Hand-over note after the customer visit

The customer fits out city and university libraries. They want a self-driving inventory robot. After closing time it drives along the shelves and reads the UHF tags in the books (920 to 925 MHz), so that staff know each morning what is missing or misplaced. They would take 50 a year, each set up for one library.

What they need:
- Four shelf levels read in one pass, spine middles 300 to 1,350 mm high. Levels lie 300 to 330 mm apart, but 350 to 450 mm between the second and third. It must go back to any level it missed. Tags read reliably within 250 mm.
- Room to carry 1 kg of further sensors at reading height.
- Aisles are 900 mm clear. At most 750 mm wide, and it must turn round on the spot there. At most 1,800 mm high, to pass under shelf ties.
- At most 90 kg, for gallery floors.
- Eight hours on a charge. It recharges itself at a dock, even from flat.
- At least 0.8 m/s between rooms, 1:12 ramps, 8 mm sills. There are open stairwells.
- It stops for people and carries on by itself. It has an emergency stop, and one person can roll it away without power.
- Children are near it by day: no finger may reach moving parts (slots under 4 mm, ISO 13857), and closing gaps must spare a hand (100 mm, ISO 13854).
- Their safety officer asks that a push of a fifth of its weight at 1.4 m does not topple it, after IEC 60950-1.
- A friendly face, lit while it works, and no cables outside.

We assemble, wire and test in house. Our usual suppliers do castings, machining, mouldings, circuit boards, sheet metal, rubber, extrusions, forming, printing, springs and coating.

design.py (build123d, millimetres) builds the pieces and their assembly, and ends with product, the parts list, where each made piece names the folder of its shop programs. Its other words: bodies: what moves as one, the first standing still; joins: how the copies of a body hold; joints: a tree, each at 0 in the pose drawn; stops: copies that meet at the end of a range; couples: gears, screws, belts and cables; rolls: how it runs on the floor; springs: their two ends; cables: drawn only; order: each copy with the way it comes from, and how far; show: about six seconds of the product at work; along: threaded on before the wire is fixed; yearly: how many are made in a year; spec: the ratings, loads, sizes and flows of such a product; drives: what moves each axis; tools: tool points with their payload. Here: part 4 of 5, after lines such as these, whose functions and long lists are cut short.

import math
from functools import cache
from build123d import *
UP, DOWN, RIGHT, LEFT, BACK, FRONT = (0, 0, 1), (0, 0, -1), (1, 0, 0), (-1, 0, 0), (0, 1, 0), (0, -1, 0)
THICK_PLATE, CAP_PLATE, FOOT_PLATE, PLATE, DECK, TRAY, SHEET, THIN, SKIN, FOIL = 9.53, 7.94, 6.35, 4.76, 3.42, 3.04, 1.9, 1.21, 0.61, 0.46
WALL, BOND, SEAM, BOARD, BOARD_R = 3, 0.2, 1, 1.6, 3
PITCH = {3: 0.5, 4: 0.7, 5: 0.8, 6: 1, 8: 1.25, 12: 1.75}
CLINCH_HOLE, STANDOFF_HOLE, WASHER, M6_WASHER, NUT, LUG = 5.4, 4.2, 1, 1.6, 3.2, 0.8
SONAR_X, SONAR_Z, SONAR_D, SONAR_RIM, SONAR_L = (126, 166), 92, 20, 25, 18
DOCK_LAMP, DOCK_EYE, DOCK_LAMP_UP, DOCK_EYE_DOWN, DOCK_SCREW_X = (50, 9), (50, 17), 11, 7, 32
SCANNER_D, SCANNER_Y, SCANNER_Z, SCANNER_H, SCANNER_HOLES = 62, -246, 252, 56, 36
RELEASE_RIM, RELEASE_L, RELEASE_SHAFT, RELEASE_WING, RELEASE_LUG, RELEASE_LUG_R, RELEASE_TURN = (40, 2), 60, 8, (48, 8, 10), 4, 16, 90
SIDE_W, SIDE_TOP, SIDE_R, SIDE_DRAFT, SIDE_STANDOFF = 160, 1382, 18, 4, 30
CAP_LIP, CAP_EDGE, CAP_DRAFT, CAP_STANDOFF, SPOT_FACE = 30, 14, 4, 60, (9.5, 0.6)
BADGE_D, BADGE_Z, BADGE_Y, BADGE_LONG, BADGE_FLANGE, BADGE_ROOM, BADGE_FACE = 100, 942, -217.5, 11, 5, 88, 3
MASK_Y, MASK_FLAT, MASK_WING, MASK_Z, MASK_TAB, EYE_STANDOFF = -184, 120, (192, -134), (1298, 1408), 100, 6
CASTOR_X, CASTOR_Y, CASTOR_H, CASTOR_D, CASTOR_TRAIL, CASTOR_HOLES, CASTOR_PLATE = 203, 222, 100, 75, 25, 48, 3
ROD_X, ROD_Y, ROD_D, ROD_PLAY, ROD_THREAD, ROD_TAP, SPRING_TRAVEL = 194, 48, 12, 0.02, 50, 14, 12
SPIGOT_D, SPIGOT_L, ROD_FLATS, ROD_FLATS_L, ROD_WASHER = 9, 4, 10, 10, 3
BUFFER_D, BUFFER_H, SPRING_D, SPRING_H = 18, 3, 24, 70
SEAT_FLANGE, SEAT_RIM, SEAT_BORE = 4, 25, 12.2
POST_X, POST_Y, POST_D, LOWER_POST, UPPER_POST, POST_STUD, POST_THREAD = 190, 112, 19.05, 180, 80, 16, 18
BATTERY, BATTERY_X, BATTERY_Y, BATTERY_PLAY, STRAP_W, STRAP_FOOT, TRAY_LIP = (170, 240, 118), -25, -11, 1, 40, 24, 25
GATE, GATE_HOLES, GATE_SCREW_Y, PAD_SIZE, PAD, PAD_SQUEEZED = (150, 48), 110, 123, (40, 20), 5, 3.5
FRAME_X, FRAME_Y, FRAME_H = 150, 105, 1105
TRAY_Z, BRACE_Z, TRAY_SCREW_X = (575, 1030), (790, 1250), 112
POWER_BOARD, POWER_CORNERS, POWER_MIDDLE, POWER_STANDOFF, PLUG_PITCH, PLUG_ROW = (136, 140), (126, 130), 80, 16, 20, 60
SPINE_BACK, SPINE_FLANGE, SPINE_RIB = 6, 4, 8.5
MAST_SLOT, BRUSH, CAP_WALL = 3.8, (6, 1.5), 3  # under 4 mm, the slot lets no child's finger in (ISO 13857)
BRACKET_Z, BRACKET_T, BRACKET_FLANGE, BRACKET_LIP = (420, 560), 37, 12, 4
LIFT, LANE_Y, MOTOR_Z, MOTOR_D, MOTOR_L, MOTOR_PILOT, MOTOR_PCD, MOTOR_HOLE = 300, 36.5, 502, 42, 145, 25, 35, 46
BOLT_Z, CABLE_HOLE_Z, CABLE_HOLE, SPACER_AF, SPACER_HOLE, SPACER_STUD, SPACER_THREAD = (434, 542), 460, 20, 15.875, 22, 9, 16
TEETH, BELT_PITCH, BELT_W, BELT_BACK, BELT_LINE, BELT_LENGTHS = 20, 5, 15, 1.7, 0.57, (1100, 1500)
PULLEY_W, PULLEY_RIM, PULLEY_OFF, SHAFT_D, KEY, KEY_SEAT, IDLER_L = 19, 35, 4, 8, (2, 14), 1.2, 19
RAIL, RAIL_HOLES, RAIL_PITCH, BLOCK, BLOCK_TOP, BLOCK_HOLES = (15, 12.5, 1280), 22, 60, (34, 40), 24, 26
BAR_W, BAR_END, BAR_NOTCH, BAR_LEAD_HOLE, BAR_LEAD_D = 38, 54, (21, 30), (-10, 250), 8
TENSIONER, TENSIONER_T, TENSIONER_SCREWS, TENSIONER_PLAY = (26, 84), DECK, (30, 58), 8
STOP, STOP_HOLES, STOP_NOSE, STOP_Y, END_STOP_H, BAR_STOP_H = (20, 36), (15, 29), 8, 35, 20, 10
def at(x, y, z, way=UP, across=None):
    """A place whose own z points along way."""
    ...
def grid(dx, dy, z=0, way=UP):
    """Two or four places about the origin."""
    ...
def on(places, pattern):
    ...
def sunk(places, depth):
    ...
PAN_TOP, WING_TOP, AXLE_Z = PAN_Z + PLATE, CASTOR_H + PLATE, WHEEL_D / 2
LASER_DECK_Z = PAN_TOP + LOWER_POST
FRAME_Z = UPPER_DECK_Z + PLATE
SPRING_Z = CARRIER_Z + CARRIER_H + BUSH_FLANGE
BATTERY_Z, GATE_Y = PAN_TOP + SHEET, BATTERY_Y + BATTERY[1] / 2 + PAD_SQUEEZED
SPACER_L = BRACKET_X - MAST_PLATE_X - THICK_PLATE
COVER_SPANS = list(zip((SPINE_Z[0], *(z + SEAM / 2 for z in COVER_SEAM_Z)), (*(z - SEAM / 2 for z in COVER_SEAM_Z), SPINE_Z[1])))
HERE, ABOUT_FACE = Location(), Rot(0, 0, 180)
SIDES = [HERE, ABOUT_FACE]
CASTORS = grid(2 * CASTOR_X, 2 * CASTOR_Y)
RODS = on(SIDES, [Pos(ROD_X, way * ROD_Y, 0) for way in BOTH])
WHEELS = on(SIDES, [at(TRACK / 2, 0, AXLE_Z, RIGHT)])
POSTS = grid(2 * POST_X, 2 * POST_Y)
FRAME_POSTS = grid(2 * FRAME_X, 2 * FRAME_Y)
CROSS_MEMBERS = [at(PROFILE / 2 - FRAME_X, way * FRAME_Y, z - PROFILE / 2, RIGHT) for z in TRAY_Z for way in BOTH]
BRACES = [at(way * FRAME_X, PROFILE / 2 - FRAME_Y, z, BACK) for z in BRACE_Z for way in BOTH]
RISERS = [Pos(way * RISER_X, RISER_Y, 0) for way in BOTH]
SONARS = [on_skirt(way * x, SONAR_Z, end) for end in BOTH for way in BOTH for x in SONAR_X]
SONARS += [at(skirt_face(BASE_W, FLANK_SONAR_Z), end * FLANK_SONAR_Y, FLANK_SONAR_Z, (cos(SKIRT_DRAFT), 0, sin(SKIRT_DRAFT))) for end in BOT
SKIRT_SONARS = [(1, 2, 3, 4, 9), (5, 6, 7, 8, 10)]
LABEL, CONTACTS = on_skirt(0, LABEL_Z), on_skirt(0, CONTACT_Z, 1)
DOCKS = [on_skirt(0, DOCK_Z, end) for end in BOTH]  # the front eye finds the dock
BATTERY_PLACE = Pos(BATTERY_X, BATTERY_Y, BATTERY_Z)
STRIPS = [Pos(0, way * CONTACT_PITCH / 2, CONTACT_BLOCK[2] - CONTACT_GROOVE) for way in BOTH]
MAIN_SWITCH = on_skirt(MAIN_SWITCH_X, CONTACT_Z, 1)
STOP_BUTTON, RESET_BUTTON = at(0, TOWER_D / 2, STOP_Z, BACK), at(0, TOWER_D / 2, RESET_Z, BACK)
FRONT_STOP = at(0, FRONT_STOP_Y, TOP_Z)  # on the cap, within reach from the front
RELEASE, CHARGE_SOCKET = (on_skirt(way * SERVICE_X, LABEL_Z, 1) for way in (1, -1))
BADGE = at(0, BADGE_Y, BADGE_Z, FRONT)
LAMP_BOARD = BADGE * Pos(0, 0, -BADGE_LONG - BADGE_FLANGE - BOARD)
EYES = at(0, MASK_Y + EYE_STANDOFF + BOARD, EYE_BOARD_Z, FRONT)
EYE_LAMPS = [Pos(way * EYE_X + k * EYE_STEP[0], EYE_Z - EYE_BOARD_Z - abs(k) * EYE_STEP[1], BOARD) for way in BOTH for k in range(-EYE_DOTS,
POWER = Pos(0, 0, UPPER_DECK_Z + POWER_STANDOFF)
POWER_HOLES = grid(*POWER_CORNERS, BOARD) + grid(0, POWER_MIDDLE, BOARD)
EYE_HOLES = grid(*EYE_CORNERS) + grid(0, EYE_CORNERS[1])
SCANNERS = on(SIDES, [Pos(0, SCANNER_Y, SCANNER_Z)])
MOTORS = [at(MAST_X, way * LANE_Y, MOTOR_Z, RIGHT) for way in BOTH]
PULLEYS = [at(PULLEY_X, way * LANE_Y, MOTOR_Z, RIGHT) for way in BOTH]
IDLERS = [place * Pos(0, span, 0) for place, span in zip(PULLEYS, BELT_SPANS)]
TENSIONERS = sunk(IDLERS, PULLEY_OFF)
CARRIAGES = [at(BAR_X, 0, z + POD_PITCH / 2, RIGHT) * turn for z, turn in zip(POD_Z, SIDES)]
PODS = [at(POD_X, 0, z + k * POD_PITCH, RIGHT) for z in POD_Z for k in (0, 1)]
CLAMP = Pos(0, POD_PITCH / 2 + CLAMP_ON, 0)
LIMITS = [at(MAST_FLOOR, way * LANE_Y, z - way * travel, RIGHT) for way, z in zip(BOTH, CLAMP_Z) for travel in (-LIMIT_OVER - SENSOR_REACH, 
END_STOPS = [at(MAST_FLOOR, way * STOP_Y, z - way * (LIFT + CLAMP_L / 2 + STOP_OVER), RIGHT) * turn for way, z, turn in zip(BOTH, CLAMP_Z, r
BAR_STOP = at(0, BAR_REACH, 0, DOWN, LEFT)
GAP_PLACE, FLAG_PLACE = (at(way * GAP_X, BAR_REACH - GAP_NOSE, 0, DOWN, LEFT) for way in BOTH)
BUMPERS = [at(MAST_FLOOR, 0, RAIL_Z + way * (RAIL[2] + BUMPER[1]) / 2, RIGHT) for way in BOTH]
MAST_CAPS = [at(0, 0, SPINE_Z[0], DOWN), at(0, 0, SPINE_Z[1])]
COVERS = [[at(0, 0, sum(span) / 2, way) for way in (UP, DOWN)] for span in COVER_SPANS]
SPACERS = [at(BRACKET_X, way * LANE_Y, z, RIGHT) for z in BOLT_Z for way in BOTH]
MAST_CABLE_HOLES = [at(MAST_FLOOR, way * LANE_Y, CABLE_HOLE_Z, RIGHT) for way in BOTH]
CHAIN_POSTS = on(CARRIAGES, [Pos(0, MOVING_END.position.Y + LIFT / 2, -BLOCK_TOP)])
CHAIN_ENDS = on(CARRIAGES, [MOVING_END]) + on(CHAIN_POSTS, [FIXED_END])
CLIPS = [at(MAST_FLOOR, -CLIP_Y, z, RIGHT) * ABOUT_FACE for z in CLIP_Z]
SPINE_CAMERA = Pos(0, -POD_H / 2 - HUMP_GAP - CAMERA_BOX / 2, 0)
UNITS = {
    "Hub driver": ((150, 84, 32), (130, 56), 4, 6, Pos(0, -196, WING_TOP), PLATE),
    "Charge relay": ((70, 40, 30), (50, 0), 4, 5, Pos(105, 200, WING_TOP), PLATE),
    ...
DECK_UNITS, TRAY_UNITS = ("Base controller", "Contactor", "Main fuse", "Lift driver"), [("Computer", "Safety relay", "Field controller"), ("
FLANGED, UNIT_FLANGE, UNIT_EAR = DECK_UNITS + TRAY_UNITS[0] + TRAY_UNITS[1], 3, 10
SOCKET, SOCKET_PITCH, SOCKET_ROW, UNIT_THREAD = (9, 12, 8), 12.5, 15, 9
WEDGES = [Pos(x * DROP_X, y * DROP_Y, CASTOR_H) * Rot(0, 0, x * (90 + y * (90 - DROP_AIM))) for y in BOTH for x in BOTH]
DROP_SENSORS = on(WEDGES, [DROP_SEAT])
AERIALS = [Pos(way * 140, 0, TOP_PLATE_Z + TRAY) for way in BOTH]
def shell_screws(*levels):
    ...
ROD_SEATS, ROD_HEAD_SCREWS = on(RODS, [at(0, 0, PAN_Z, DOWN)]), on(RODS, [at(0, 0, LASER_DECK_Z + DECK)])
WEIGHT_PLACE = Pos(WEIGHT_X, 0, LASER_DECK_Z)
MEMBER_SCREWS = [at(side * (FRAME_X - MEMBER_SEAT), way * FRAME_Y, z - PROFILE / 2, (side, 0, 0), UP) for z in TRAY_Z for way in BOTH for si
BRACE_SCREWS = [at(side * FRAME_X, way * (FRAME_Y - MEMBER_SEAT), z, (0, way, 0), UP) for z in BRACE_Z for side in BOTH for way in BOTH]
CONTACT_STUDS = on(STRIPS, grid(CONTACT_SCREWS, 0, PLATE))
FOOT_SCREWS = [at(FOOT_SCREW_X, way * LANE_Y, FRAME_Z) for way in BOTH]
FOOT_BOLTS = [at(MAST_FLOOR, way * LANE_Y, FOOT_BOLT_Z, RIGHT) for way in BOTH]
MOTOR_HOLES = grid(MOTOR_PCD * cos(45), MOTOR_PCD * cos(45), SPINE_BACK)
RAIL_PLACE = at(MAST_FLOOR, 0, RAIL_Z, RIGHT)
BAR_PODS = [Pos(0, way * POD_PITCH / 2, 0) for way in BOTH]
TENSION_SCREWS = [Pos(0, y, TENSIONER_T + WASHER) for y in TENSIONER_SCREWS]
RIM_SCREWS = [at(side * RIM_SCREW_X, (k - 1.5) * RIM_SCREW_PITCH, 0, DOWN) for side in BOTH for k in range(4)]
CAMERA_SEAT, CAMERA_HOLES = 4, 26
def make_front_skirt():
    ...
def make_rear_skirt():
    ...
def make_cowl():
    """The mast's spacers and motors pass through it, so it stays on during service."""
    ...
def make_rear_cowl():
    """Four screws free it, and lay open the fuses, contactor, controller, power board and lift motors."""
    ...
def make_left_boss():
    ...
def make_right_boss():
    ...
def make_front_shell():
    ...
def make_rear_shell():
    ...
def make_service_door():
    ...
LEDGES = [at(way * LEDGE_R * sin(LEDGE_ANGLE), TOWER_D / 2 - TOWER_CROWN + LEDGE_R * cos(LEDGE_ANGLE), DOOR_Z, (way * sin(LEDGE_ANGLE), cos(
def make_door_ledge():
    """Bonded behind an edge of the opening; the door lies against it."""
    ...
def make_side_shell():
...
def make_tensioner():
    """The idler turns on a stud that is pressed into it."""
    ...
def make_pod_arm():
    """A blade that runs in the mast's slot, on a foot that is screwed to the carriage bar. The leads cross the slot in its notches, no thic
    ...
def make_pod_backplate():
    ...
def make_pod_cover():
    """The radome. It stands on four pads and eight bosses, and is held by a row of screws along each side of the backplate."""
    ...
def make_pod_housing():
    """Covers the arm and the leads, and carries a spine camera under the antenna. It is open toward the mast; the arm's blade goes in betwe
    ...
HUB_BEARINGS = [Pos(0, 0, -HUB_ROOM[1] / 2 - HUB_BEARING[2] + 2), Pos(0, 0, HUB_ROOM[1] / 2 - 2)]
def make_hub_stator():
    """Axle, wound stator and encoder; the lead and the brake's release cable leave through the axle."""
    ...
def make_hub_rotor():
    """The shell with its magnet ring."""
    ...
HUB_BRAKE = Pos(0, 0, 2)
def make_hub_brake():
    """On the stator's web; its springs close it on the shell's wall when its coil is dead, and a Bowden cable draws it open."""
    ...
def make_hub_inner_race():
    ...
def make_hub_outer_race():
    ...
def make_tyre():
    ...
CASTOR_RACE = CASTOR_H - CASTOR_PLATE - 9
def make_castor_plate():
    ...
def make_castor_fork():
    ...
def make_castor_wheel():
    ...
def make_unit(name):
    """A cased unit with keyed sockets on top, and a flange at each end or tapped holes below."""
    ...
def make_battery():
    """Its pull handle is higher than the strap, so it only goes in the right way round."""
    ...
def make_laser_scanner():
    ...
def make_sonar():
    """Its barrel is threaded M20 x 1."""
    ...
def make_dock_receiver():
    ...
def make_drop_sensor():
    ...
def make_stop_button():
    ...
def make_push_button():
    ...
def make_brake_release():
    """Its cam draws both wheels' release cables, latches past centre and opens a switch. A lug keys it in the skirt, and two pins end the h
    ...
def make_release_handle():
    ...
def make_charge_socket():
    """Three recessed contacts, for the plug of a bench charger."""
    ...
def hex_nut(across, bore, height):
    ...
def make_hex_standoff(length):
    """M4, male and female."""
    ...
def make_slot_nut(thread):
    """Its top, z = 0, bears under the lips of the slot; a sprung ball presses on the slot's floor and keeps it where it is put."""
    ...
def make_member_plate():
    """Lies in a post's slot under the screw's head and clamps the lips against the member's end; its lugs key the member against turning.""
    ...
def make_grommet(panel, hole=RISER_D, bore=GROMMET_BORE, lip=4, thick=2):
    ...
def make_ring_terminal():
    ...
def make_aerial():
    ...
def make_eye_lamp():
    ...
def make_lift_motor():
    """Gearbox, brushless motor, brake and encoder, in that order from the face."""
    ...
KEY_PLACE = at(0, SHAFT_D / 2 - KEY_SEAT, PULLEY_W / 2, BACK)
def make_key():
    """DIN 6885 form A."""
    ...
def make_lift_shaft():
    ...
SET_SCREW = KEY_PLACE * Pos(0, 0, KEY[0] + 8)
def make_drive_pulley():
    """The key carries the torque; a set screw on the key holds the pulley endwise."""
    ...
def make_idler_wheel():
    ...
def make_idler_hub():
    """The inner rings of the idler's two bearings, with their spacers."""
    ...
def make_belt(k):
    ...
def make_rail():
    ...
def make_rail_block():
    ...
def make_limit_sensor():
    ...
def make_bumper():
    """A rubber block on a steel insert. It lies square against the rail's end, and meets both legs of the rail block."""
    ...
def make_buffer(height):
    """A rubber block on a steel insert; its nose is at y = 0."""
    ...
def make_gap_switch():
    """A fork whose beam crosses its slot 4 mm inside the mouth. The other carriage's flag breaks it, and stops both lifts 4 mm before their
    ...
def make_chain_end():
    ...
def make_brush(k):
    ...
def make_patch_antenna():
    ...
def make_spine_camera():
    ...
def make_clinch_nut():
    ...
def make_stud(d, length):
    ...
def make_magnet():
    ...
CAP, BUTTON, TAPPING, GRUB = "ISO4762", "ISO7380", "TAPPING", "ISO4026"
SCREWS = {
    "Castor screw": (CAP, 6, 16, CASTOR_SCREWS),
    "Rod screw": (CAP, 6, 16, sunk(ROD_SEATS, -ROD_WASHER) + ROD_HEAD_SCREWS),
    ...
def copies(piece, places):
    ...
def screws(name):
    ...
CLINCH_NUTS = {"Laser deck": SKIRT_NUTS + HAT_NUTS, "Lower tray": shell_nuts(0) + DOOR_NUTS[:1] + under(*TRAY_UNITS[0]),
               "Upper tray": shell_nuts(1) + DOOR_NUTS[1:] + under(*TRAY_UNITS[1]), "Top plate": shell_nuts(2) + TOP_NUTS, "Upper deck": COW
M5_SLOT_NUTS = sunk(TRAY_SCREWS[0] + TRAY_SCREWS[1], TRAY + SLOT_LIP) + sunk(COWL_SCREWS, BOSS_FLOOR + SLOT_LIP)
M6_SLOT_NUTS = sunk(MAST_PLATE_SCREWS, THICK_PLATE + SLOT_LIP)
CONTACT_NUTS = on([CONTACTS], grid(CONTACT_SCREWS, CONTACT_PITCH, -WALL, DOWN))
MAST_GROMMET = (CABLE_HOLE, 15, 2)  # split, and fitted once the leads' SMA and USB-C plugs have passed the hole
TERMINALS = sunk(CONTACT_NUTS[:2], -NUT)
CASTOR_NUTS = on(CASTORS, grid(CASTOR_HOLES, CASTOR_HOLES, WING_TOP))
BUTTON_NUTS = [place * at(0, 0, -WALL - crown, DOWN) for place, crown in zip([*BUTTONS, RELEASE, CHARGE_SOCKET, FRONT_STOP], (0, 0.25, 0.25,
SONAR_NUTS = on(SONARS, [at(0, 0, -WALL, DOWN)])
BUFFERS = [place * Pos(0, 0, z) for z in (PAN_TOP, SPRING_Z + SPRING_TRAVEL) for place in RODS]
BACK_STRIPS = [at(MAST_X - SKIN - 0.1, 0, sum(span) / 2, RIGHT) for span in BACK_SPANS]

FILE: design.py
CASTOR_WHEELS = on(CASTORS, [at(0, CASTOR_TRAIL, CASTOR_D / 2, RIGHT)])

if __name__ == "__main__":
    assembly = Compound(children=[
        Location() * make_chassis_pan(),  # Chassis pan-1
        *copies(make_castor_plate(), CASTORS),  # Castor plate
        *copies(make_castor_fork(), CASTORS),  # Castor fork
        *copies(make_castor_wheel(), CASTOR_WHEELS),  # Castor wheel
        *copies(hex_nut(10, 6, 7), CASTOR_NUTS),  # Castor nut
        *copies(make_sensor_wedge(), WEDGES),  # Sensor wedge
        *copies(make_drop_sensor(), DROP_SENSORS),  # Drop sensor
        Location() * make_battery_tray(),  # Battery tray-1
        BATTERY_PLACE * make_battery(),  # Battery-1
        Location() * make_battery_gate(),  # Battery gate-1
        at(BATTERY_X, GATE_Y, BATTERY_Z + GATE[1] / 2, FRONT) * make_battery_pad(),  # Battery pad-1
        Location() * make_battery_strap(),  # Battery strap-1
        *copies(make_guide_rod(), sunk(RODS, -PAN_TOP)),  # Guide rod
        *copies(ring(17, 6.4, ROD_WASHER), ROD_SEATS),  # Rod washer
        *copies(make_wheel_buffer(), BUFFERS),  # Wheel buffer
        *copies(make_wheel_carrier(), SIDES),  # Wheel carrier
        *copies(make_guide_bush(), on(SIDES, BUSH_SEATS)),  # Guide bush
        *copies(make_axle_cap(), SIDES),  # Axle cap
        *copies(make_hub_stator(), WHEELS),  # Hub motor stator
        *copies(make_hub_brake(), on(WHEELS, [HUB_BRAKE])),  # Hub brake
        *copies(make_hub_rotor(), WHEELS),  # Hub motor rotor
        *copies(make_hub_inner_race(), on(WHEELS, HUB_BEARINGS)),  # Hub inner race
        *copies(make_hub_outer_race(), on(WHEELS, HUB_BEARINGS)),  # Hub outer race
        *copies(make_tyre(), WHEELS),  # Tyre
        *copies(make_heavy_wheel_spring(), sunk(RODS[:2], -SPRING_Z)),  # Heavy wheel spring
        *copies(make_wheel_spring(), sunk(RODS[2:], -SPRING_Z)),  # Wheel spring
        *copies(make_spring_seat(), sunk(RODS, -SPRING_Z - SPRING_H)),  # Spring seat
        *copies(hex_nut(18, ROD_D, 14.4), sunk(RODS, -SPRING_Z - SPRING_H - SEAT_FLANGE)),  # Preload nut
        *copies(make_lower_post(), sunk(POSTS, -PAN_TOP)),  # Lower post
        Location() * make_laser_deck(),  # Laser deck-1
        WEIGHT_PLACE * make_counterweight(),  # Counterweight-1
        *copies(make_scanner_bracket(), SIDES),  # Scanner bracket
        *copies(make_laser_scanner(), SCANNERS),  # Laser scanner
        *copies(make_upper_post(), sunk(POSTS, -LASER_DECK_Z - DECK)),  # Upper post
        Location() * make_upper_deck(),  # Upper deck-1
        *copies(make_grommet(PLATE), sunk(RISERS, -FRAME_Z)),  # Deck grommet
        *copies(ring(STANDOFF_HOLE, 3, POWER_STANDOFF), POWER_FEET),  # Power standoff
        POWER * make_power_board(),  # Power board-1
        *copies(make_tower_post(), sunk(FRAME_POSTS, -FRAME_Z)),  # Tower post
        *copies(make_cross_member(), CROSS_MEMBERS),  # Cross member
        *copies(make_side_brace(), BRACES),  # Side brace
        *copies(make_member_plate(), MEMBER_SCREWS + BRACE_SCREWS),  # Member plate
        *copies(make_slot_nut(5), M5_SLOT_NUTS),  # Slot nut M5
        *copies(make_slot_nut(6), M6_SLOT_NUTS),  # Slot nut M6
        Location() * make_lower_tray(),  # Lower tray-1
        Location() * make_upper_tray(),  # Upper tray-1
        *copies(make_grommet(TRAY), [place * Pos(0, 0, z + TRAY) for z in TRAY_Z for place in RISERS]),  # Tray grommet
        Location() * make_top_plate(),  # Top plate-1
        *copies(make_clinch_nut(), sum(CLINCH_NUTS.values(), [])),  # Clinch nut

        UNITS["Hub driver"][4] * make_unit("Hub driver"),  # Hub driver-1
        UNITS["Charge relay"][4] * make_unit("Charge relay"),  # Charge relay-1
        UNITS["Base controller"][4] * make_unit("Base controller"),  # Base controller-1
        UNITS["Contactor"][4] * make_unit("Contactor"),  # Contactor-1
        UNITS["Main fuse"][4] * make_unit("Main fuse"),  # Main fuse-1
        UNITS["Lift driver"][4] * make_unit("Lift driver"),  # Lift driver-1
        UNITS["Computer"][4] * make_unit("Computer"),  # Computer-1
        UNITS["Safety relay"][4] * make_unit("Safety relay"),  # Safety relay-1
        UNITS["Field controller"][4] * make_unit("Field controller"),  # Field controller-1
        UNITS["RFID reader"][4] * make_unit("RFID reader"),  # RFID reader-1
        UNITS["Network switch"][4] * make_unit("Network switch"),  # Network switch-1
        UNITS["Fan"][4] * make_unit("Fan"),  # Fan-1
        UNITS["Depth camera"][4] * make_unit("Depth camera"),  # Depth camera-1
        UNITS["Speaker"][4] * make_unit("Speaker"),  # Speaker-1
        *copies(make_aerial(), AERIALS),  # Aerial
        Location() * make_eye_mask(),  # Eye mask-1
        *copies(ring(STANDOFF_HOLE, 3, EYE_STANDOFF), EYE_FEET),  # Eye standoff
        EYES * make_eye_board(),  # Eye board-1
        *copies(make_eye_lamp(), on([EYES], EYE_LAMPS)),  # Eye lamp
        Location() * make_front_skirt(),  # Front skirt-1
        *copies(make_sonar(), SONARS),  # Sonar
        *copies(hex_nut(24, SONAR_D, 4), SONAR_NUTS),  # Sonar nut
        *copies(make_dock_bezel(), DOCKS),  # Dock bezel
        *copies(make_dock_lens(), on(DOCKS, [Pos(0, DOCK_LAMP_UP, 0.1)])),  # Dock lens
        *copies(make_dock_window(), on(DOCKS, [Pos(0, -DOCK_EYE_DOWN, 0.1)])),  # Dock window
        *copies(make_dock_receiver(), sunk(DOCKS, WALL)),  # Dock receiver
        LABEL * Pos(0, 0, 0.1) * make_rating_plate(),  # Rating plate-1
        Location() * make_rear_skirt(),  # Rear skirt-1
        CONTACTS * make_contact_block(),  # Contact block-1
        *copies(make_contact_strip(), on([CONTACTS], STRIPS)),  # Charging contact
        *copies(make_stud(4, 25), on(on([CONTACTS], CONTACT_STUDS), [Rot(180, 0, 0)])),  # Contact stud
        *copies(hex_nut(7, 4, NUT), CONTACT_NUTS),  # Contact nut
        *copies(make_ring_terminal(), TERMINALS),  # Ring terminal
        *copies(hex_nut(7, 4, 5), sunk(TERMINALS, -LUG)),  # Terminal nut
        MAIN_SWITCH * make_push_button(),  # Main switch-1
        RELEASE * make_brake_release(),  # Brake release-1
        RELEASE * make_release_handle(),  # Release handle-1
        CHARGE_SOCKET * make_charge_socket(),  # Charge socket-1
        Location() * make_cowl(),  # Cowl-1
        Location() * make_rear_cowl(),  # Rear cowl-1
        *copies(make_left_boss(), SIDES),  # Left boss
        *copies(make_right_boss(), SIDES),  # Right boss
        Location() * make_front_shell(),  # Front shell-1
        Location() * make_visor(),  # Visor-1
        Location() * make_vee_insert(),  # V insert-1
        BADGE * make_badge(),  # Badge-1
        BADGE * Pos(0, 0, -BADGE_FACE) * make_badge_lens(),  # Badge lens-1
        LAMP_BOARD * make_lamp_board(),  # Lamp board-1
        ABOUT_FACE * make_rear_shell(),  # Rear shell-1
        *copies(make_stop_button(), [STOP_BUTTON, FRONT_STOP]),  # Stop button
        RESET_BUTTON * make_push_button(),  # Reset button-1
        *copies(hex_nut(26, 22, 4), BUTTON_NUTS),  # Button nut
        *copies(make_door_ledge(), LEDGES),  # Door ledge
        ABOUT_FACE * make_service_door(),  # Service door-1
        *copies(make_hex_standoff(SIDE_STANDOFF), shell_screws(0, 2)),  # Side standoff
        *copies(make_side_shell(), SIDES),  # Side shell
        *copies(make_hex_standoff(CAP_STANDOFF), CAP_STANDOFFS),  # Cap standoff
        Location() * make_cap(),  # Cap-1
        Location() * make_mast_plate(),  # Mast plate-1
        *copies(make_grommet(THICK_PLATE, *MAST_GROMMET), sunk(MAST_CABLE_HOLES, SPINE_BACK + BRACKET_T + SPACER_L)),  # Plate grommet
        *copies(make_grommet(SPINE_BACK, *MAST_GROMMET), MAST_CABLE_HOLES),  # Spine grommet
        *copies(make_mast_spacer(), sunk(SPACERS, SPACER_L)),  # Mast spacer
        Location() * make_mast_bracket(),  # Mast bracket-1
        Location() * make_mast_foot(),  # Mast foot-1
        *copies(ring(12, 6.4, M6_WASHER), FOOT_SCREWS + FOOT_BOLTS),  # Foot washer
        Location() * make_mast_spine(),  # Mast spine-1
        BACK_STRIPS[0] * make_lower_back_strip(),  # Lower back strip-1
        BACK_STRIPS[1] * make_upper_back_strip(),  # Upper back strip-1
        *copies(make_lower_mast_cover(), COVERS[0]),  # Lower mast cover
        *copies(make_middle_mast_cover(), COVERS[1]),  # Middle mast cover
        *copies(make_upper_mast_cover(), COVERS[2]),  # Upper mast cover
        *copies(make_brush(0), COVERS[0]),  # Lower brush
        *copies(make_brush(1), COVERS[1]),  # Middle brush
        *copies(make_brush(2), COVERS[2]),  # Upper brush
        MAST_CAPS[1] * make_mast_cap(),  # Mast cap-1
        MAST_CAPS[0] * make_scanner_cap(),  # Scanner cap-1
        UNITS["Flank scanner"][4] * make_unit("Flank scanner"),  # Flank scanner-1
        *copies(make_lift_motor(), MOTORS),  # Lift motor
        *copies(make_lift_shaft(), MOTORS),  # Lift shaft
        *copies(make_key(), on(PULLEYS, [KEY_PLACE])),  # Pulley key
        *copies(make_drive_pulley(), PULLEYS),  # Drive pulley
        *copies(make_tensioner(), TENSIONERS),  # Tensioner
        *copies(ring(10, 5.3, WASHER), sunk(on(TENSIONERS, TENSION_SCREWS), WASHER)),  # Tensioner washer
        *copies(make_stud(5, 30), TENSIONERS),  # Idler stud
        *copies(make_idler_hub(), sunk(TENSIONERS, -TENSIONER_T)),  # Idler hub
        *copies(make_idler_wheel(), IDLERS),  # Idler wheel
        *copies(hex_nut(8, 5, 6.2), sunk(TENSIONERS, -TENSIONER_T - IDLER_L)),  # Idler nut
        *copies(make_lead_clip(), CLIPS),  # Lead clip
        PULLEYS[0] * make_belt(0),  # Lower belt-1
        PULLEYS[1] * make_belt(1),  # Upper belt-1
        RAIL_PLACE * make_rail(),  # Rail-1
        *copies(make_rail_block(), sunk(on(CARRIAGES, BAR_PODS), BLOCK_TOP)),  # Rail block
        *copies(make_bumper(), BUMPERS),  # Bumper
        *copies(make_limit_sensor(), LIMITS),  # Limit sensor
        *copies(make_carriage_bar(), CARRIAGES),  # Carriage bar
        *copies(make_buffer(END_STOP_H), END_STOPS),  # End buffer
        *copies(make_buffer(BAR_STOP_H), on(CARRIAGES, [BAR_STOP])),  # Carriage buffer
        CARRIAGES[0] * GAP_PLACE * make_gap_switch(),  # Gap switch-1
        CARRIAGES[1] * FLAG_PLACE * make_gap_flag(),  # Gap flag-1
        CARRIAGES[0] * Pos(*BAR_LEAD_HOLE, PLATE) * make_grommet(PLATE, BAR_LEAD_D, 6, 2, 0.5),  # Bar grommet-1
        *copies(make_chain_arm(), CARRIAGES),  # Chain arm
        *copies(make_chain_post(), CHAIN_POSTS),  # Chain post
        *copies(make_chain_end(), CHAIN_ENDS),  # Chain end
        *copies(make_belt_clamp(), on(CARRIAGES, [CLAMP])),  # Belt clamp
        *copies(make_magnet(), on(CARRIAGES, [CLAMP * CLAMP_MAGNET])),  # Limit magnet
        *copies(make_pod_arm(), PODS),  # Pod arm
        *copies(make_pod_housing(), PODS),  # Pod housing
        *copies(make_spine_camera(), on(PODS, [SPINE_CAMERA * Pos(0, 0, CAMERA_SEAT)])),  # Spine camera
        *copies(make_pod_backplate(), PODS),  # Pod backplate
        *copies(make_patch_antenna(), sunk(PODS, -SHEET - 0.1)),  # Patch antenna
        *copies(make_pod_cover(), PODS),  # Pod cover
        *screws("Castor screw"),  # Castor screw
        *screws("Rod screw"),  # Rod screw
        *screws("Bush screw"),  # Bush screw
        *screws("Post screw"),  # Post screw
        *screws("Axle cap screw"),  # Axle cap screw
        *screws("Strap screw"),  # Strap screw
        *screws("Counterweight screw"),  # Counterweight screw
        *screws("Drop sensor screw"),  # Drop sensor screw
        *screws("Wedge screw"),  # Wedge screw
        *screws("Hub driver screw"),  # Hub driver screw
        *screws("Charge relay screw"),  # Charge relay screw
        *screws("Scanner screw"),  # Scanner screw
        *screws("Scanner bracket screw"),  # Scanner bracket screw
        *screws("Deck unit screw"),  # Deck unit screw
        *screws("Power board screw"),  # Power board screw
        *screws("Frame screw"),  # Frame screw
        *screws("Member screw"),  # Member screw
        *screws("Mast plate screw"),  # Mast plate screw
        *screws("Tray screw"),  # Tray screw
        *screws("Lower unit screw"),  # Lower unit screw
        *screws("Upper unit screw"),  # Upper unit screw
        *screws("Face unit screw"),  # Face unit screw
        *screws("Aerial screw"),  # Aerial screw
        *screws("Mask screw"),  # Mask screw
        *screws("Eye board screw"),  # Eye board screw
        *screws("Lamp board screw"),  # Lamp board screw
        *screws("Cowl screw"),  # Cowl screw
        *screws("Cowl foot screw"),  # Cowl foot screw
        *screws("Skirt screw"),  # Skirt screw
        *screws("Skirt foot screw"),  # Skirt foot screw
        *screws("Shell screw"),  # Shell screw
        *screws("Side screw"),  # Side screw
        *screws("Door screw"),  # Door screw
        *screws("Top screw"),  # Top screw
        *screws("Dock screw"),  # Dock screw
        *screws("Foot screw"),  # Foot screw
        *screws("Mast bolt"),  # Mast bolt
        *screws("Motor screw"),  # Motor screw
        *screws("Pulley set screw"),  # Pulley set screw
        *screws("Rail screw"),  # Rail screw
        *screws("Tensioner screw"),  # Tensioner screw
        *screws("Clip screw"),  # Clip screw
        *screws("Limit screw"),  # Limit screw
        *screws("Bumper screw"),  # Bumper screw
        *screws("Buffer screw"),  # Buffer screw
        *screws("Gap switch screw"),  # Gap switch screw
        *screws("Flag screw"),  # Flag screw
        *screws("Chain arm screw"),  # Chain arm screw
        *screws("Chain post screw"),  # Chain post screw
        *screws("Chain end screw"),  # Chain end screw
        *screws("Bar screw"),  # Bar screw
        *screws("Clamp screw"),  # Clamp screw
        *screws("Mast cover screw"),  # Mast cover screw
        *screws("Mast cap screw"),  # Mast cap screw
        *screws("Flank scanner screw"),  # Flank scanner screw
        *screws("Arm screw"),  # Arm screw
        *screws("Pod screw"),  # Pod screw
        *screws("Pod cover screw"),  # Pod cover screw
        *screws("Housing screw"),  # Housing screw
        *screws("Camera screw"),  # Camera screw
    ])


# ---------------------------------------------------------------- the product

WHITE, BLACK, STEEL, ANODISED = "#e6e9ea paint", "black plastic", "zinc steel", "aluminium"
ABS, NYLON, ACETAL, SHEET_ALU, BAR_ALU, PROFILE_ALU, MILD = "ABS", "PA12", "acetal (POM)", "aluminium 5052-H32", "aluminium 6061-T6", "aluminium 6063-T6", "mild steel S235"
TURNING_STEEL = "free-cutting steel 11SMnPb30"
MADE = {
    **dict.fromkeys(("Front skirt", "Rear skirt", "Cowl", "Front shell", "Rear shell", "Service door", "Side shell", "Cap"), (ABS, WHITE)),
    "Visor": ("PC", "#5a646e clear"), "V insert": ("PC", "#0a0a0c plastic"), "Eye mask": (SHEET_ALU, "#060607 paint"),
    "Left boss": (NYLON, BLACK), "Right boss": (NYLON, BLACK),
    "Badge": (BAR_ALU, "#8a9090 paint"), "Badge lens": ("acrylic", "#fffff4 plastic"), "Rating plate": (SHEET_ALU, ANODISED),
    "Dock bezel": ("stainless steel 304", "stainless steel"), "Dock lens": ("acrylic", "white plastic"), "Dock window": ("acrylic", "#303436 plastic"),
    "Contact block": (ACETAL, BLACK), "Charging contact": ("brass C260", "nickel"),
    "Chassis pan": (MILD, "black paint"), "Battery tray": (MILD, STEEL), "Battery strap": (MILD, STEEL), "Battery pad": ("foam", "black foam"),
    "Guide rod": ("bearing steel 100Cr6", "steel"), "Wheel buffer": ("rubber NBR", "black rubber"), "Wheel carrier": (BAR_ALU, ANODISED), "Axle cap": (BAR_ALU, ANODISED),
    "Spring seat": (ACETAL, "white plastic"), "Wheel spring": ("spring steel", "steel"),
    "Lower post": (TURNING_STEEL, STEEL), "Upper post": (TURNING_STEEL, STEEL),
    "Laser deck": (SHEET_ALU, ANODISED), "Scanner bracket": (SHEET_ALU, ANODISED), "Upper deck": (SHEET_ALU, WHITE),
    **dict.fromkeys(("Tower post", "Cross member", "Side brace"), (PROFILE_ALU, ANODISED)),
    **dict.fromkeys(("Lower tray", "Upper tray", "Top plate", "Pod backplate"), (SHEET_ALU, ANODISED)),
    **dict.fromkeys(("Power board", "Eye board", "Lamp board"), ("FR4", "green")),
    "Mast plate": (BAR_ALU, ANODISED), "Mast spacer": (TURNING_STEEL, STEEL), "Mast bracket": (BAR_ALU, WHITE), "Mast foot": (MILD, WHITE), "Mast spine": (PROFILE_ALU, WHITE),
    **dict.fromkeys(("Lower mast cover", "Middle mast cover", "Upper mast cover", "Lower back strip", "Upper back strip"), (SHEET_ALU, WHITE)),
    **dict.fromkeys(("Mast cap", "Pod housing", "Pod cover"), (NYLON, WHITE)),
    "Tensioner": (MILD, STEEL), "Carriage bar": (MILD, STEEL), "Belt clamp": (NYLON, BLACK), "Pod arm": (MILD, STEEL),
    "Rear cowl": (ABS, WHITE), "Door ledge": (ABS, "white plastic"), "Battery gate": (MILD, STEEL), "Heavy wheel spring": ("spring steel", "steel"), "Lead clip": (NYLON, BLACK),
    **dict.fromkeys(("Sensor wedge", "Chain arm", "Chain post"), (NYLON, BLACK)),
    "Counterweight": (MILD, STEEL), "Gap flag": (MILD, STEEL), "Scanner cap": (NYLON, WHITE),
}


def thread(male, d, place, length, pitch=None):
    """From a place along its -z."""
    return {"male": male, "d": d, "pitch": pitch or PITCH[d], "from": list(place.position), "to": list((place * Pos(0, 0, -length)).position)}


def tapped(d, places, length):
    return [thread(False, d, place, length) for place in places]


def bought(name, finish, grams, material="plastic", threads=()):
    return {"bought": name, "finish": finish, "grams": grams, "material": material, **({"threads": list(threads)} if threads else {})}


def unit(name, label, finish, grams, material="aluminium"):
    return {name: bought(label, finish, grams, material, () if name in FLANGED else tapped(UNITS[name][2], grid(*UNITS[name][1], 0, DOWN), UNIT_THREAD))}


def standoff(length, grams):
    return bought(f"hex standoff M4 x {length}, male and female", "nickel", grams, "brass", [thread(True, 4, HERE, 10), thread(False, 4, Pos(0, 0, length), 10)])


HUB_MOTOR = "hub servo motor 170 mm, 24 V 150 W, with Hall sensors, 4096-count encoder and 6 N m power-off brake with Bowden release"
BRAKE_RELEASE = "quarter-turn brake release 22 mm for two Bowden cables, 8 mm at 80 N, latching past centre, with position switch 24 V"
CASTOR = "swivel castor 75 mm with ball races, 50 kg"
LIFT_MOTOR = "brushless servo gearmotor 42 mm, 24 V 40 W 0.125 N m, planetary gearbox 10:1, with encoder and power-off brake"
GUIDE, IDLER = "linear ball guide EG15, rail 1280 with four wipered blocks", "toothed idler HTD 5M 20 teeth on two ball bearings 625"
LEVELS = ("Lower", "Middle", "Upper")
BUTTON_THREAD = [thread(True, 22, Pos(0, 0, -1), 15, 1)]
BOUGHT = {
    "Hub motor stator": bought(HUB_MOTOR, "steel", 1400, "steel"), "Hub motor rotor": bought(HUB_MOTOR, "black paint", 1050, "aluminium"),
    "Hub inner race": bought(HUB_MOTOR, "steel", 15, "steel"), "Hub outer race": bought(HUB_MOTOR, "steel", 25, "steel"), "Tyre": bought(HUB_MOTOR, "dark grey rubber", 370, "polyurethane"),
    "Hub brake": bought(HUB_MOTOR, "steel", 400, "steel"), "Guide bush": bought("flanged linear ball bush LMK12LUU", "steel", 110, "steel"),
    "Rod washer": bought("heavy washer DIN 7349 M6", STEEL, 4.5, "steel"), "Foot washer": {"bought": "ISO7089 M6"},
    "Castor plate": bought(CASTOR, STEEL, 170, "steel"), "Castor fork": bought(CASTOR, STEEL, 130, "steel"), "Castor wheel": bought(CASTOR, "dark grey plastic", 130, "polyurethane"),
    "Battery": bought("LiFePO4 battery 25.6 V 32 Ah with protection board, thermistor, enable input and a charge port that stays open when it is off or flat", "blue plastic", 7500),
    **unit("Hub driver", "dual hub servo driver 20 to 36 V, 2 x 15 A, 30 A peak, CAN, with separate 24 V logic supply, soft start, regulated brake outputs, encoder outputs, safe stop 1 and safe torque off", "black paint", 450),
    **unit("Charge relay", "charge relay 36 V 15 A, fed by the dock and closing on its voltage alone, with a charger input past the contact, ideal diodes on both and blade fuse 10 A", BLACK, 90, "plastic"),
    **unit("Base controller", "base controller 24 V 3 W with CAN, sonar inputs and inertial unit", ANODISED, 220),
    **unit("Contactor", "DC contactor 24 V 50 A with mirror contact", BLACK, 260, "plastic"),
    **unit("Main fuse", "fuse block with MIDI fuse 30 A and blade fuse 10 A", BLACK, 70, "plastic"),
    **unit("Lift driver", "dual brushless servo driver 20 to 36 V, 2 x 5 A, CAN, with separate 24 V logic supply, soft start, regulated brake outputs, limit inputs, stall trip, safe stop 1 and safe torque off", "black paint", 190),
    **unit("Computer", "fanless computer 24 V 25 W, 8 GB, 256 GB, Wi-Fi", "black paint", 1100),
    **unit("Safety relay", "two-channel emergency stop relay 24 V 2 W, with inputs for two stop buttons and monitored manual reset", "yellow plastic", 170, "plastic"),
    **unit("Field controller", "safety controller 24 V 2 W for three scanners, with field-set outputs, speed monitor, timed stop outputs and automatic restart", "yellow plastic", 160, "plastic"),
    **unit("Flank scanner", "solid-state line scanner 24 V 1 W, 120 deg, 1 m, with protective-field outputs and field-set inputs", "#0a0a0c plastic", 25, "plastic"),
    **unit("RFID reader", "UHF RFID reader 12 V 12 W, four SMA ports, Ethernet", ANODISED, 480),
    **unit("Network switch", "Ethernet switch 12 V 2 W", "dark grey paint", 170, "steel"),
    **unit("Fan", "fan 60 mm 12 V 1.5 W", BLACK, 60, "plastic"),
    **unit("Depth camera", "infrared time-of-flight depth camera 5 V 1.5 W, 70 x 60 deg, 0.2 to 4 m, USB", "black paint", 60),
    **unit("Speaker", "boxed USB speaker 5 V 3 W", BLACK, 35, "plastic"),
    "Laser scanner": bought("laser scanner 12 V 3 W, 25 m, Ethernet, with protective-field outputs and field-set inputs", "#0a0a0c plastic", 190, "plastic", tapped(3, grid(SCANNER_HOLES, SCANNER_HOLES, 0, DOWN), UNIT_THREAD)),
    "Sonar": bought("ultrasonic sensor 5 V 40 kHz, M20 barrel", "#0a0a0c plastic", 14, "plastic", [thread(True, SONAR_D, Pos(0, 0, -1), SONAR_L - 1, 1)]),
    "Sonar nut": bought("panel nut M20 x 1", BLACK, 1, "plastic", [thread(False, SONAR_D, Pos(0, 0, 4), 4, 1)]),
    "Dock receiver": bought("infrared docking receiver 5 V with charge lamp", BLACK, 35, "plastic", tapped(3, grid(2 * DOCK_SCREW_X, 0), UNIT_THREAD)),
    "Drop sensor": bought("laser time-of-flight drop sensor 5 V, 4 deg beam", BLACK, 8),
    "Aerial": bought("Wi-Fi aerial, puck", BLACK, 30, "plastic", tapped(3, grid(0, 40, 0, DOWN), UNIT_THREAD)),
    "Stop button": bought("emergency stop button 22 mm, latching, two channels, 24 V 2 A", "red plastic", 45, "plastic", BUTTON_THREAD),
    "Reset button": bought("push button 22 mm, 24 V 2 A", "blue plastic", 25, "plastic", BUTTON_THREAD),
    "Main switch": bought("latching main switch 22 mm, 36 V 5 A", "stainless steel", 35, "stainless steel", BUTTON_THREAD),
    "Brake release": bought(BRAKE_RELEASE, STEEL, 90, "steel", BUTTON_THREAD), "Release handle": bought(BRAKE_RELEASE, "yellow paint", 30, "steel"),
    "Charge socket": bought("panel charge socket 22 mm, three poles, keyed, 36 V 10 A", BLACK, 20, "plastic", BUTTON_THREAD),
    "Button nut": bought("panel nut M22 x 1", "nickel", 6, "brass", [thread(False, 22, Pos(0, 0, 4), 4, 1)]),
    "Eye lamp": bought("LED 5 mm blue 3 V 20 mA", "#48b8ff plastic", 0.3),
    "Lift motor": bought(LIFT_MOTOR, "black paint", 780, "steel", tapped(3, sunk(MOTOR_HOLES, SPINE_BACK), 7)), "Lift shaft": bought(LIFT_MOTOR, "steel", 20, "steel"),
    "Drive pulley": bought("toothed pulley HTD 5M 20 teeth, bore 8 with keyway", ANODISED, 31, "aluminium", [thread(False, 4, SET_SCREW * Pos(0, 0, 0.5), 8.5)]),
    "Pulley key": bought(f"parallel key DIN 6885 A {KEY[0]} x {KEY[0]} x {KEY[1]}", "steel", 0.4, "steel"), "Ring terminal": bought("ring terminal M4 for 1.5 mm2", "nickel", 1, "copper"),
    "Idler hub": bought(IDLER, "steel", 12, "steel"), "Idler wheel": bought(IDLER, ANODISED, 26, "aluminium"),
    "Lower belt": bought(f"toothed belt HTD {BELT_LENGTHS[0]}-5M-{BELT_W}", "black rubber", 60, "rubber"),
    "Upper belt": bought(f"toothed belt HTD {BELT_LENGTHS[1]}-5M-{BELT_W}", "black rubber", 82, "rubber"),
    "Rail": bought(GUIDE, "steel", 1600, "steel"), "Rail block": bought(GUIDE, "steel", 90, "steel", tapped(4, grid(BLOCK_HOLES, 0, BLOCK_TOP), 7)),
    "Bumper": bought("rubber bumper 36 x 20 x 12 with steel insert", "black rubber", 17, "rubber"),
    "End buffer": bought("rubber buffer 20 x 36 x 20 with steel insert", "black rubber", 24, "rubber"), "Carriage buffer": bought("rubber buffer 20 x 36 x 10 with steel insert", "black rubber", 16, "rubber"),
    "Gap switch": bought("fork light barrier 24 V, 5 mm slot", BLACK, 6), "Chain end": bought("end link of a micro cable chain 15 x 10, R30", BLACK, 2),
    "Limit sensor": bought("Hall limit sensor 24 V, 5 mT", BLACK, 8),
    **{f"{level} brush": bought(f"brush strip {BRUSH[0]} x {top - foot:.0f}", "grey plastic", round(0.008 * (top - foot)), "nylon") for level, (foot, top) in zip(LEVELS, COVER_SPANS)},
    "Patch antenna": bought("ceramic UHF patch antenna 70 x 70, circularly polarised, 5 dBi, SMA", "#d8d0b8 plastic", 125, "ceramic"),
    "Spine camera": bought("board camera 32 x 32, 5 V 1 W, USB", BLACK, 14),
    "Deck grommet": bought("grommet 42 for a 5 mm panel", "black rubber", 5, "rubber"), "Tray grommet": bought("grommet 42 for a 3 mm panel", "black rubber", 4, "rubber"),
    "Bar grommet": bought("grommet 8 for a 5 mm panel", "black rubber", 0.2, "rubber"),
    "Plate grommet": bought("split grommet 20 for a 10 mm panel", "black rubber", 2, "rubber"), "Spine grommet": bought("split grommet 20 for a 6 mm panel", "black rubber", 2, "rubber"),
    "Slot nut M5": bought("T-slot nut M5 with spring ball, slot 8", STEEL, 7, "steel", [thread(False, 5, Pos(0, 0, 1.5), 5.5)]),
    "Slot nut M6": bought("T-slot nut M6 with spring ball, slot 8", STEEL, 7, "steel", [thread(False, 6, Pos(0, 0, 1.5), 5.5)]),
    "Member plate": bought("anti-twist plate of a standard profile fastener M8, slot 8", STEEL, 6, "steel"),
    "Side standoff": standoff(SIDE_STANDOFF, 10), "Cap standoff": standoff(CAP_STANDOFF, 20),
    "Preload nut": {"bought": "ISO7040 M12"}, "Contact nut": {"bought": "ISO4032 M4"}, "Clinch nut": {"bought": "CLINCH M4"}, "Limit magnet": {"bought": "MAGNET 6x3"},
    "Castor nut": {"bought": "ISO7040 M6"}, "Idler nut": {"bought": "ISO7040 M5"}, "Terminal nut": {"bought": "ISO10511 M4"}, "Tensioner washer": {"bought": "ISO7089 M5"},
    "Idler stud": {"bought": "STUD M5x30"}, "Contact stud": {"bought": "STUD M4x25"},
    "Power standoff": {"bought": f"STANDOFF M3x{POWER_STANDOFF}"}, "Eye standoff": {"bought": f"STANDOFF M3x{EYE_STANDOFF}"},
    **{name: {"bought": f"{kind} {'' if kind == TAPPING else 'M'}{d}x{length}"} for name, (kind, d, length, _) in SCREWS.items()},
}
PLANNED_THREADS = {
    "Lower post": tapped(8, [at(0, 0, 0, DOWN), at(0, 0, LOWER_POST)], POST_THREAD),
    "Upper post": [thread(True, 8, Pos(0, 0, -2 * PITCH[8]), POST_STUD - 2 * PITCH[8]), thread(False, 8, Pos(0, 0, UPPER_POST), POST_THREAD)],
    "Mast spacer": [thread(True, 6, Pos(0, 0, -2 * PITCH[6]), SPACER_STUD - 2 * PITCH[6]), thread(False, 6, Pos(0, 0, SPACER_L), SPACER_THREAD)],
    "Mast plate": tapped(6, sunk(SPACERS, SPACER_L), THICK_PLATE),
    "Guide rod": [thread(True, ROD_D, Pos(0, 0, LOWER_POST), ROD_THREAD), *tapped(6, ROD_TAPS, ROD_TAP)],
}


def each(name, numbers=1):
    """The names of some copies: the first so many, or those listed."""
    return [f"{name}-{n}" for n in (range(1, numbers + 1) if isinstance(numbers, int) else numbers)]


def share(name, k, count):
    """The k-th group of count copies."""
    return each(name, range(k * count + 1, (k + 1) * count + 1))


def put(names, way=UP, travel=60):
    return {"put": [names] if isinstance(names, str) else names, "from": [round(v, 5) for v in way], "travel": travel}


def axis(place):
    return tuple(round(v, 5) + 0.0 for v in Plane(place).z_dir)


def along(names, places, travel):
    """Steps that bring copies in along their own axes."""
    steps = {}
    for name, place in zip(names, places):
        steps.setdefault(axis(place), []).append(name)
    return [put(some, way, travel) for way, some in steps.items()]


def drive(name, k=0, count=None):
    """Steps that drive all screws of a name, or their k-th group."""
    length, places = SCREWS[name][2:]
    count = count or len(places)
    return along(share(name, k, count), places[k * count:], length + 4)


def group(name, first, *steps):
    return {"group": name, "steps": [{"put": [first] if isinstance(first, str) else first}, *steps]}


def clinched(sheet):
    start = sum(len(nuts) for nuts in list(CLINCH_NUTS.values())[:list(CLINCH_NUTS).index(sheet)])
    return each("Clinch nut", range(start + 1, start + len(CLINCH_NUTS[sheet]) + 1))


def clinch(sheet):
    return along(clinched(sheet), CLINCH_NUTS[sheet], 6)


def member_ends(k):
    return [*along(share("Member plate", k, 2), SCREWS["Member screw"][3][2 * k:], 10), *drive("Member screw", k, 2)]


def chain_end(k):
    return [put(f"Chain end-{k + 1}", axis(CHAIN_ENDS[k]), 20), *drive("Chain end screw", k, 2)]


def fit_sonars(k):
    return [step for name, places in (("Sonar", SONARS), ("Sonar nut", SONAR_NUTS)) for step in along(each(name, SKIRT_SONARS[k]), [places[n - 1] for n in SKIRT_SONARS[k]], 30)]


def hub_parts(k):
    fixed = [f"Hub motor stator-{k + 1}", f"Hub brake-{k + 1}", *share("Hub inner race", k, 2)]
    return fixed, [f"Hub motor rotor-{k + 1}", f"Tyre-{k + 1}", *share("Hub outer race", k, 2)]


def pod_parts(n):
    return [*(f"{piece}-{n + 1}" for piece in ("Pod arm", "Pod housing", "Spine camera", "Pod backplate", "Patch antenna", "Pod cover")),
            *share("Arm screw", n, 2), *share("Pod screw", n, 2), *share("Pod cover screw", n, len(RIM_SCREWS)), *share("Housing screw", n, 4), *share("Camera screw", n, 2)]


HANDS, LIFTS = ("left", "right"), ("lower", "upper")
CORNERS = ("front right", "rear right", "front left", "rear left")
BODIES = {
    "frame": ["Chassis pan-1"],
    **{f"{hand} carrier": [f"Wheel carrier-{k + 1}", f"Axle cap-{k + 1}", *share("Guide bush", k, 2), *share("Bush screw", k, 8), *share("Axle cap screw", k, 2), *hub_parts(k)[0]] for k, hand in enumerate(HANDS)},
    **{f"{hand} wheel": hub_parts(k)[1] for k, hand in enumerate(HANDS)},
    **{f"{corner} fork": [f"Castor fork-{k + 1}"] for k, corner in enumerate(CORNERS)},
    **{f"{corner} castor": [f"Castor wheel-{k + 1}"] for k, corner in enumerate(CORNERS)},
    **{f"{lift} carriage": [f"Carriage bar-{k + 1}", f"Belt clamp-{k + 1}", f"Limit magnet-{k + 1}", *share("Rail block", k, 2), *share("Bar screw", k, 4), *share("Clamp screw", k, 2),
                            *(f"{piece}-{k + 1}" for piece in ("Carriage buffer", "Chain arm", "Chain end")), *(name for piece in ("Buffer", "Chain arm", "Chain end") for name in share(f"{piece} screw", k, 2)),
                            *(["Gap flag-1", *each("Flag screw", 2)] if k else ["Gap switch-1", "Bar grommet-1", *each("Gap switch screw", 2)]),
                            *pod_parts(2 * k), *pod_parts(2 * k + 1)] for k, lift in enumerate(LIFTS)},
    **{f"{lift} pulley": [f"Lift shaft-{k + 1}", f"Pulley key-{k + 1}", f"Drive pulley-{k + 1}", f"Pulley set screw-{k + 1}"] for k, lift in enumerate(LIFTS)},
    **{f"{lift} idler": [f"Idler wheel-{k + 1}"] for k, lift in enumerate(LIFTS)},
    "release handle": ["Release handle-1"],
}


def hinge(name, base, body, place, way=RIGHT):
    return {"name": name, "type": "hinge", "on": base, "moves": body, "at": list(place.position), "axis": list(way)}

JOINTS = [
    *({"name": f"{hand} suspension", "type": "slide", "on": "frame", "moves": f"{hand} carrier", "at": list((SIDES[k] * Pos(ROD_X, 0, AXLE_Z)).position), "axis": list(UP),
       "range": [-SPRING_TRAVEL, SPRING_TRAVEL], "holds_by": "load"} for k, hand in enumerate(HANDS)),
    *(hinge(f"{hand} wheel", f"{hand} carrier", f"{hand} wheel", WHEELS[k]) for k, hand in enumerate(HANDS)),
    *(hinge(f"{corner} swivel", "frame", f"{corner} fork", CASTORS[k] * Pos(0, 0, CASTOR_RACE), UP) for k, corner in enumerate(CORNERS)),
    *(hinge(f"{corner} castor", f"{corner} fork", f"{corner} castor", CASTOR_WHEELS[k]) for k, corner in enumerate(CORNERS)),
    # Either lift can reach the middle shelf, but not both at once: the gap switch stops them at 304 mm of added travel, and their buffers at 308.
    *({"name": f"{lift} lift", "type": "slide", "on": "frame", "moves": f"{lift} carriage", "at": list(CARRIAGES[k].position), "axis": list(UP), "range": [-k * LIFT, (1 - k) * LIFT]} for k, lift in enumerate(LIFTS)),
    *(hinge(f"{lift} pulley", "frame", f"{lift} pulley", PULLEYS[k]) for k, lift in enumerate(LIFTS)),
    *(hinge(f"{lift} idler", "frame", f"{lift} idler", IDLERS[k]) for k, lift in enumerate(LIFTS)),
    {**hinge("brake release", "frame", "release handle", RELEASE, axis(RELEASE)), "range": [0, RELEASE_TURN], "holds_by": ["Brake release-1", "Release handle-1"]},
]
DEGREES_A_MM = 360 / (TEETH * BELT_PITCH)
COUPLES = [
    *({"follows": f"{lift} pulley", "drive": f"{lift} lift", "ratio": (1 - 2 * k) * DEGREES_A_MM, "between": [f"Drive pulley-{k + 1}", f"Belt clamp-{k + 1}"], "belt": f"{lift.title()} belt-1"} for k, lift in enumerate(LIFTS)),
    *({"follows": f"{lift} idler", "drive": f"{lift} pulley", "between": [f"Idler wheel-{k + 1}", f"Drive pulley-{k + 1}"], "belt": f"{lift.title()} belt-1"} for k, lift in enumerate(LIFTS)),
]
JOINS = [
    *([nut, f"{sheet}-1", "press"] for sheet in CLINCH_NUTS for nut in clinched(sheet)),
    *([name, "Upper deck-1", "press"] for name in each("Power standoff", len(POWER_HOLES))),
    *([name, "Eye mask-1", "press"] for name in each("Eye standoff", len(EYE_HOLES))),
    *([name, "Eye board-1", "solder"] for name in each("Eye lamp", len(EYE_LAMPS))),
    *([f"Contact stud-{k + 1}", f"Charging contact-{k // 2 + 1}", "press"] for k in range(4)),
    *([f"Idler stud-{n}", f"Tensioner-{n}", "press"] for n in (1, 2)),
    *([f"Wheel buffer-{k + 1}", f"Guide rod-{k % 4 + 1}", "press"] for k in range(8)),
    *([f"{boss}-{n}", cowl, "glue"] for boss in ("Left boss", "Right boss") for n, cowl in ((1, "Cowl-1"), (2, "Rear cowl-1"))),
    *([name, "Rear shell-1", "glue"] for name in each("Door ledge", 2)),
    *([name, "Front shell-1", "glue"] for name in ("Visor-1", "V insert-1", "Badge-1")),
    *([f"{pane}-{n}", f"Dock bezel-{n}", "glue"] for pane in ("Dock lens", "Dock window") for n in (1, 2)),
    ["Badge lens-1", "Badge-1", "glue"], ["Rating plate-1", "Front skirt-1", "glue"], ["Battery pad-1", "Battery gate-1", "glue"],
    *([f"{lift.title()} back strip-1", "Mast spine-1", "glue"] for lift in LIFTS),
    *([f"{level} brush-{n}", f"{level} mast cover-{n}", "glue"] for level in LEVELS for n in (1, 2)),
    *([f"Limit magnet-{n}", f"Belt clamp-{n}", "glue"] for n in (1, 2)),
    *([f"Patch antenna-{n}", f"Pod backplate-{n}", "glue"] for n in range(1, 5)),
]
FRONT_WAY, REAR_WAY = map(axis, DOCKS)
ORDER = [
    {"put": ["Chassis pan-1"]},
    *(put([f"Castor {piece}-{n}" for piece in ("plate", "fork", "wheel")], DOWN) for n in range(1, 5)), *drive("Castor screw"), put(each("Castor nut", len(CASTOR_NUTS)), UP, 15),
    *(step for k, place in enumerate(DROP_SENSORS) for step in (
        group(f"drop sensor {k + 1}", f"Sensor wedge-{k + 1}", put(f"Drop sensor-{k + 1}", axis(place), 20), *drive("Drop sensor screw", k, 2)), put(f"@drop sensor {k + 1}", DOWN, 100))),
    *drive("Wedge screw"), put(["Hub driver-1", "Charge relay-1"]), *drive("Hub driver screw"), *drive("Charge relay screw"),
    put(each("Guide rod", 4)), put(each("Wheel buffer", 4), UP, LOWER_POST + 10),
    *(step for k, hand in enumerate(HANDS) for step in (
        group(f"{hand} wheel module", f"Wheel carrier-{k + 1}", put(share("Guide bush", k, 2)), *drive("Bush screw", k, 8), put(sum(hub_parts(k), []), UP, 130), put(f"Axle cap-{k + 1}"), *drive("Axle cap screw", k, 2)),
        put(f"@{hand} wheel module", UP, 240))),
    put(each("Rod washer", 4), DOWN, 10), *drive("Rod screw", 0, 4),
    put(share("Wheel buffer", 1, 4), UP, 120), put(each("Heavy wheel spring", 2) + each("Wheel spring", 2), UP, 130), put(each("Spring seat", 4), UP, 120), put(each("Preload nut", 4)),
    put("Battery tray-1", UP, 200), put("Battery strap-1", UP, 200), *drive("Strap screw", 0, 4),
    put(each("Lower post", 4)), *drive("Post screw", 0, 4),
    *(group(f"scanner {k + 1}", f"Scanner bracket-{k + 1}", put(f"Laser scanner-{k + 1}"), *drive("Scanner screw", k, 4)) for k in (0, 1)),
    group("laser deck", "Laser deck-1", *clinch("Laser deck"), put("Counterweight-1", DOWN), *drive("Counterweight screw")), put("@laser deck"), *drive("Rod screw", 1, 4),
    put("@scanner 1"), put("@scanner 2"), *drive("Scanner bracket screw"), put(each("Upper post", 4)),
    group("upper deck", "Upper deck-1", *clinch("Upper deck"), put(each("Power standoff", len(POWER_HOLES)), DOWN, 25), put(each("Deck grommet", 2), UP, 20), put(each("Tower post", 4)), *drive("Frame screw", 0, 4),
          put([f"{name}-1" for name in DECK_UNITS]), *drive("Deck unit screw"), put("Power board-1"), *drive("Power board screw"), put("Mast foot-1", DOWN), put(each("Foot washer", 2), UP, 10), *drive("Foot screw", 0, 2)),
    put("@upper deck", UP, 100), *drive("Post screw", 1, 4),
    put(each("Slot nut M6", (1, 3)), UP, FRAME_H), put(each("Slot nut M6", (2, 4)), UP, FRAME_H), put(share("Slot nut M5", 2, 4), UP, FRAME_H),
    {"put": ["Mast plate-1"], "path": [[0, 0, 60], [120, 0, 0]]}, *drive("Mast plate screw"), put(each("Plate grommet", 2), RIGHT, 20),
    # Each member takes its plates and screws on the bench, slides down between its posts, and is tightened through their cross holes.
    *(group(f"cross member {k + 1}", f"Cross member-{k + 1}", put(f"Slot nut M5-{k // 2 * 4 + k % 2 + 1}", LEFT), put(f"Slot nut M5-{k // 2 * 4 + k % 2 + 3}", RIGHT), *member_ends(k)) for k in range(4)),
    *(group(f"side brace {k + 1}", f"Side brace-{k + 1}", *member_ends(k + 4)) for k in range(4)),
    put("@cross member 1", UP, 890), put("@cross member 2", UP, 890),
    group("cowl", "Cowl-1", put(["Left boss-1", "Right boss-1"], DOWN, 280)), put("@cowl", UP, 1130), *drive("Cowl screw", 0, 2), *drive("Cowl foot screw", 0, 2),
    group("lower tray", "Lower tray-1", *clinch("Lower tray"), put(share("Tray grommet", 0, 2), UP, 20), put([f"{name}-1" for name in TRAY_UNITS[0]], UP, 90), *drive("Lower unit screw")),
    put("@lower tray", UP, 870), *drive("Tray screw", 0, 4),
    put("@side brace 1", UP, 660), put("@side brace 2", UP, 660), put("@cross member 3", UP, 440), put("@cross member 4", UP, 440),
    group("upper tray", "Upper tray-1", *clinch("Upper tray"), put(share("Tray grommet", 1, 2), UP, 20), put("Depth camera-1", axis(UNITS["Depth camera"][4])), put("Speaker-1", FRONT), *drive("Face unit screw"),
          put([f"{name}-1" for name in TRAY_UNITS[1]], DOWN, 70), *drive("Upper unit screw")),
    put("@upper tray", UP, 460), *drive("Tray screw", 1, 4),
    put("@side brace 3", UP, 200), put("@side brace 4", UP, 200),
    group("top plate", "Top plate-1", *clinch("Top plate"), put(each("Aerial", 2)), *drive("Aerial screw")), put("@top plate", UP, 100), *drive("Frame screw", 1, 4),
    group("eye board", "Eye board-1", put(each("Eye lamp", len(EYE_LAMPS)), FRONT, 10)),
    group("eyes", "Eye mask-1", put(each("Eye standoff", len(EYE_HOLES)), FRONT, 10), put("@eye board", BACK), *drive("Eye board screw")),
    put("@eyes", FRONT, 80), *drive("Mask screw"), put(each("Cap standoff", 4)),
    group("badge", "Badge-1", put("Badge lens-1", FRONT, 10), put("Lamp board-1", BACK, 10), *drive("Lamp board screw")),
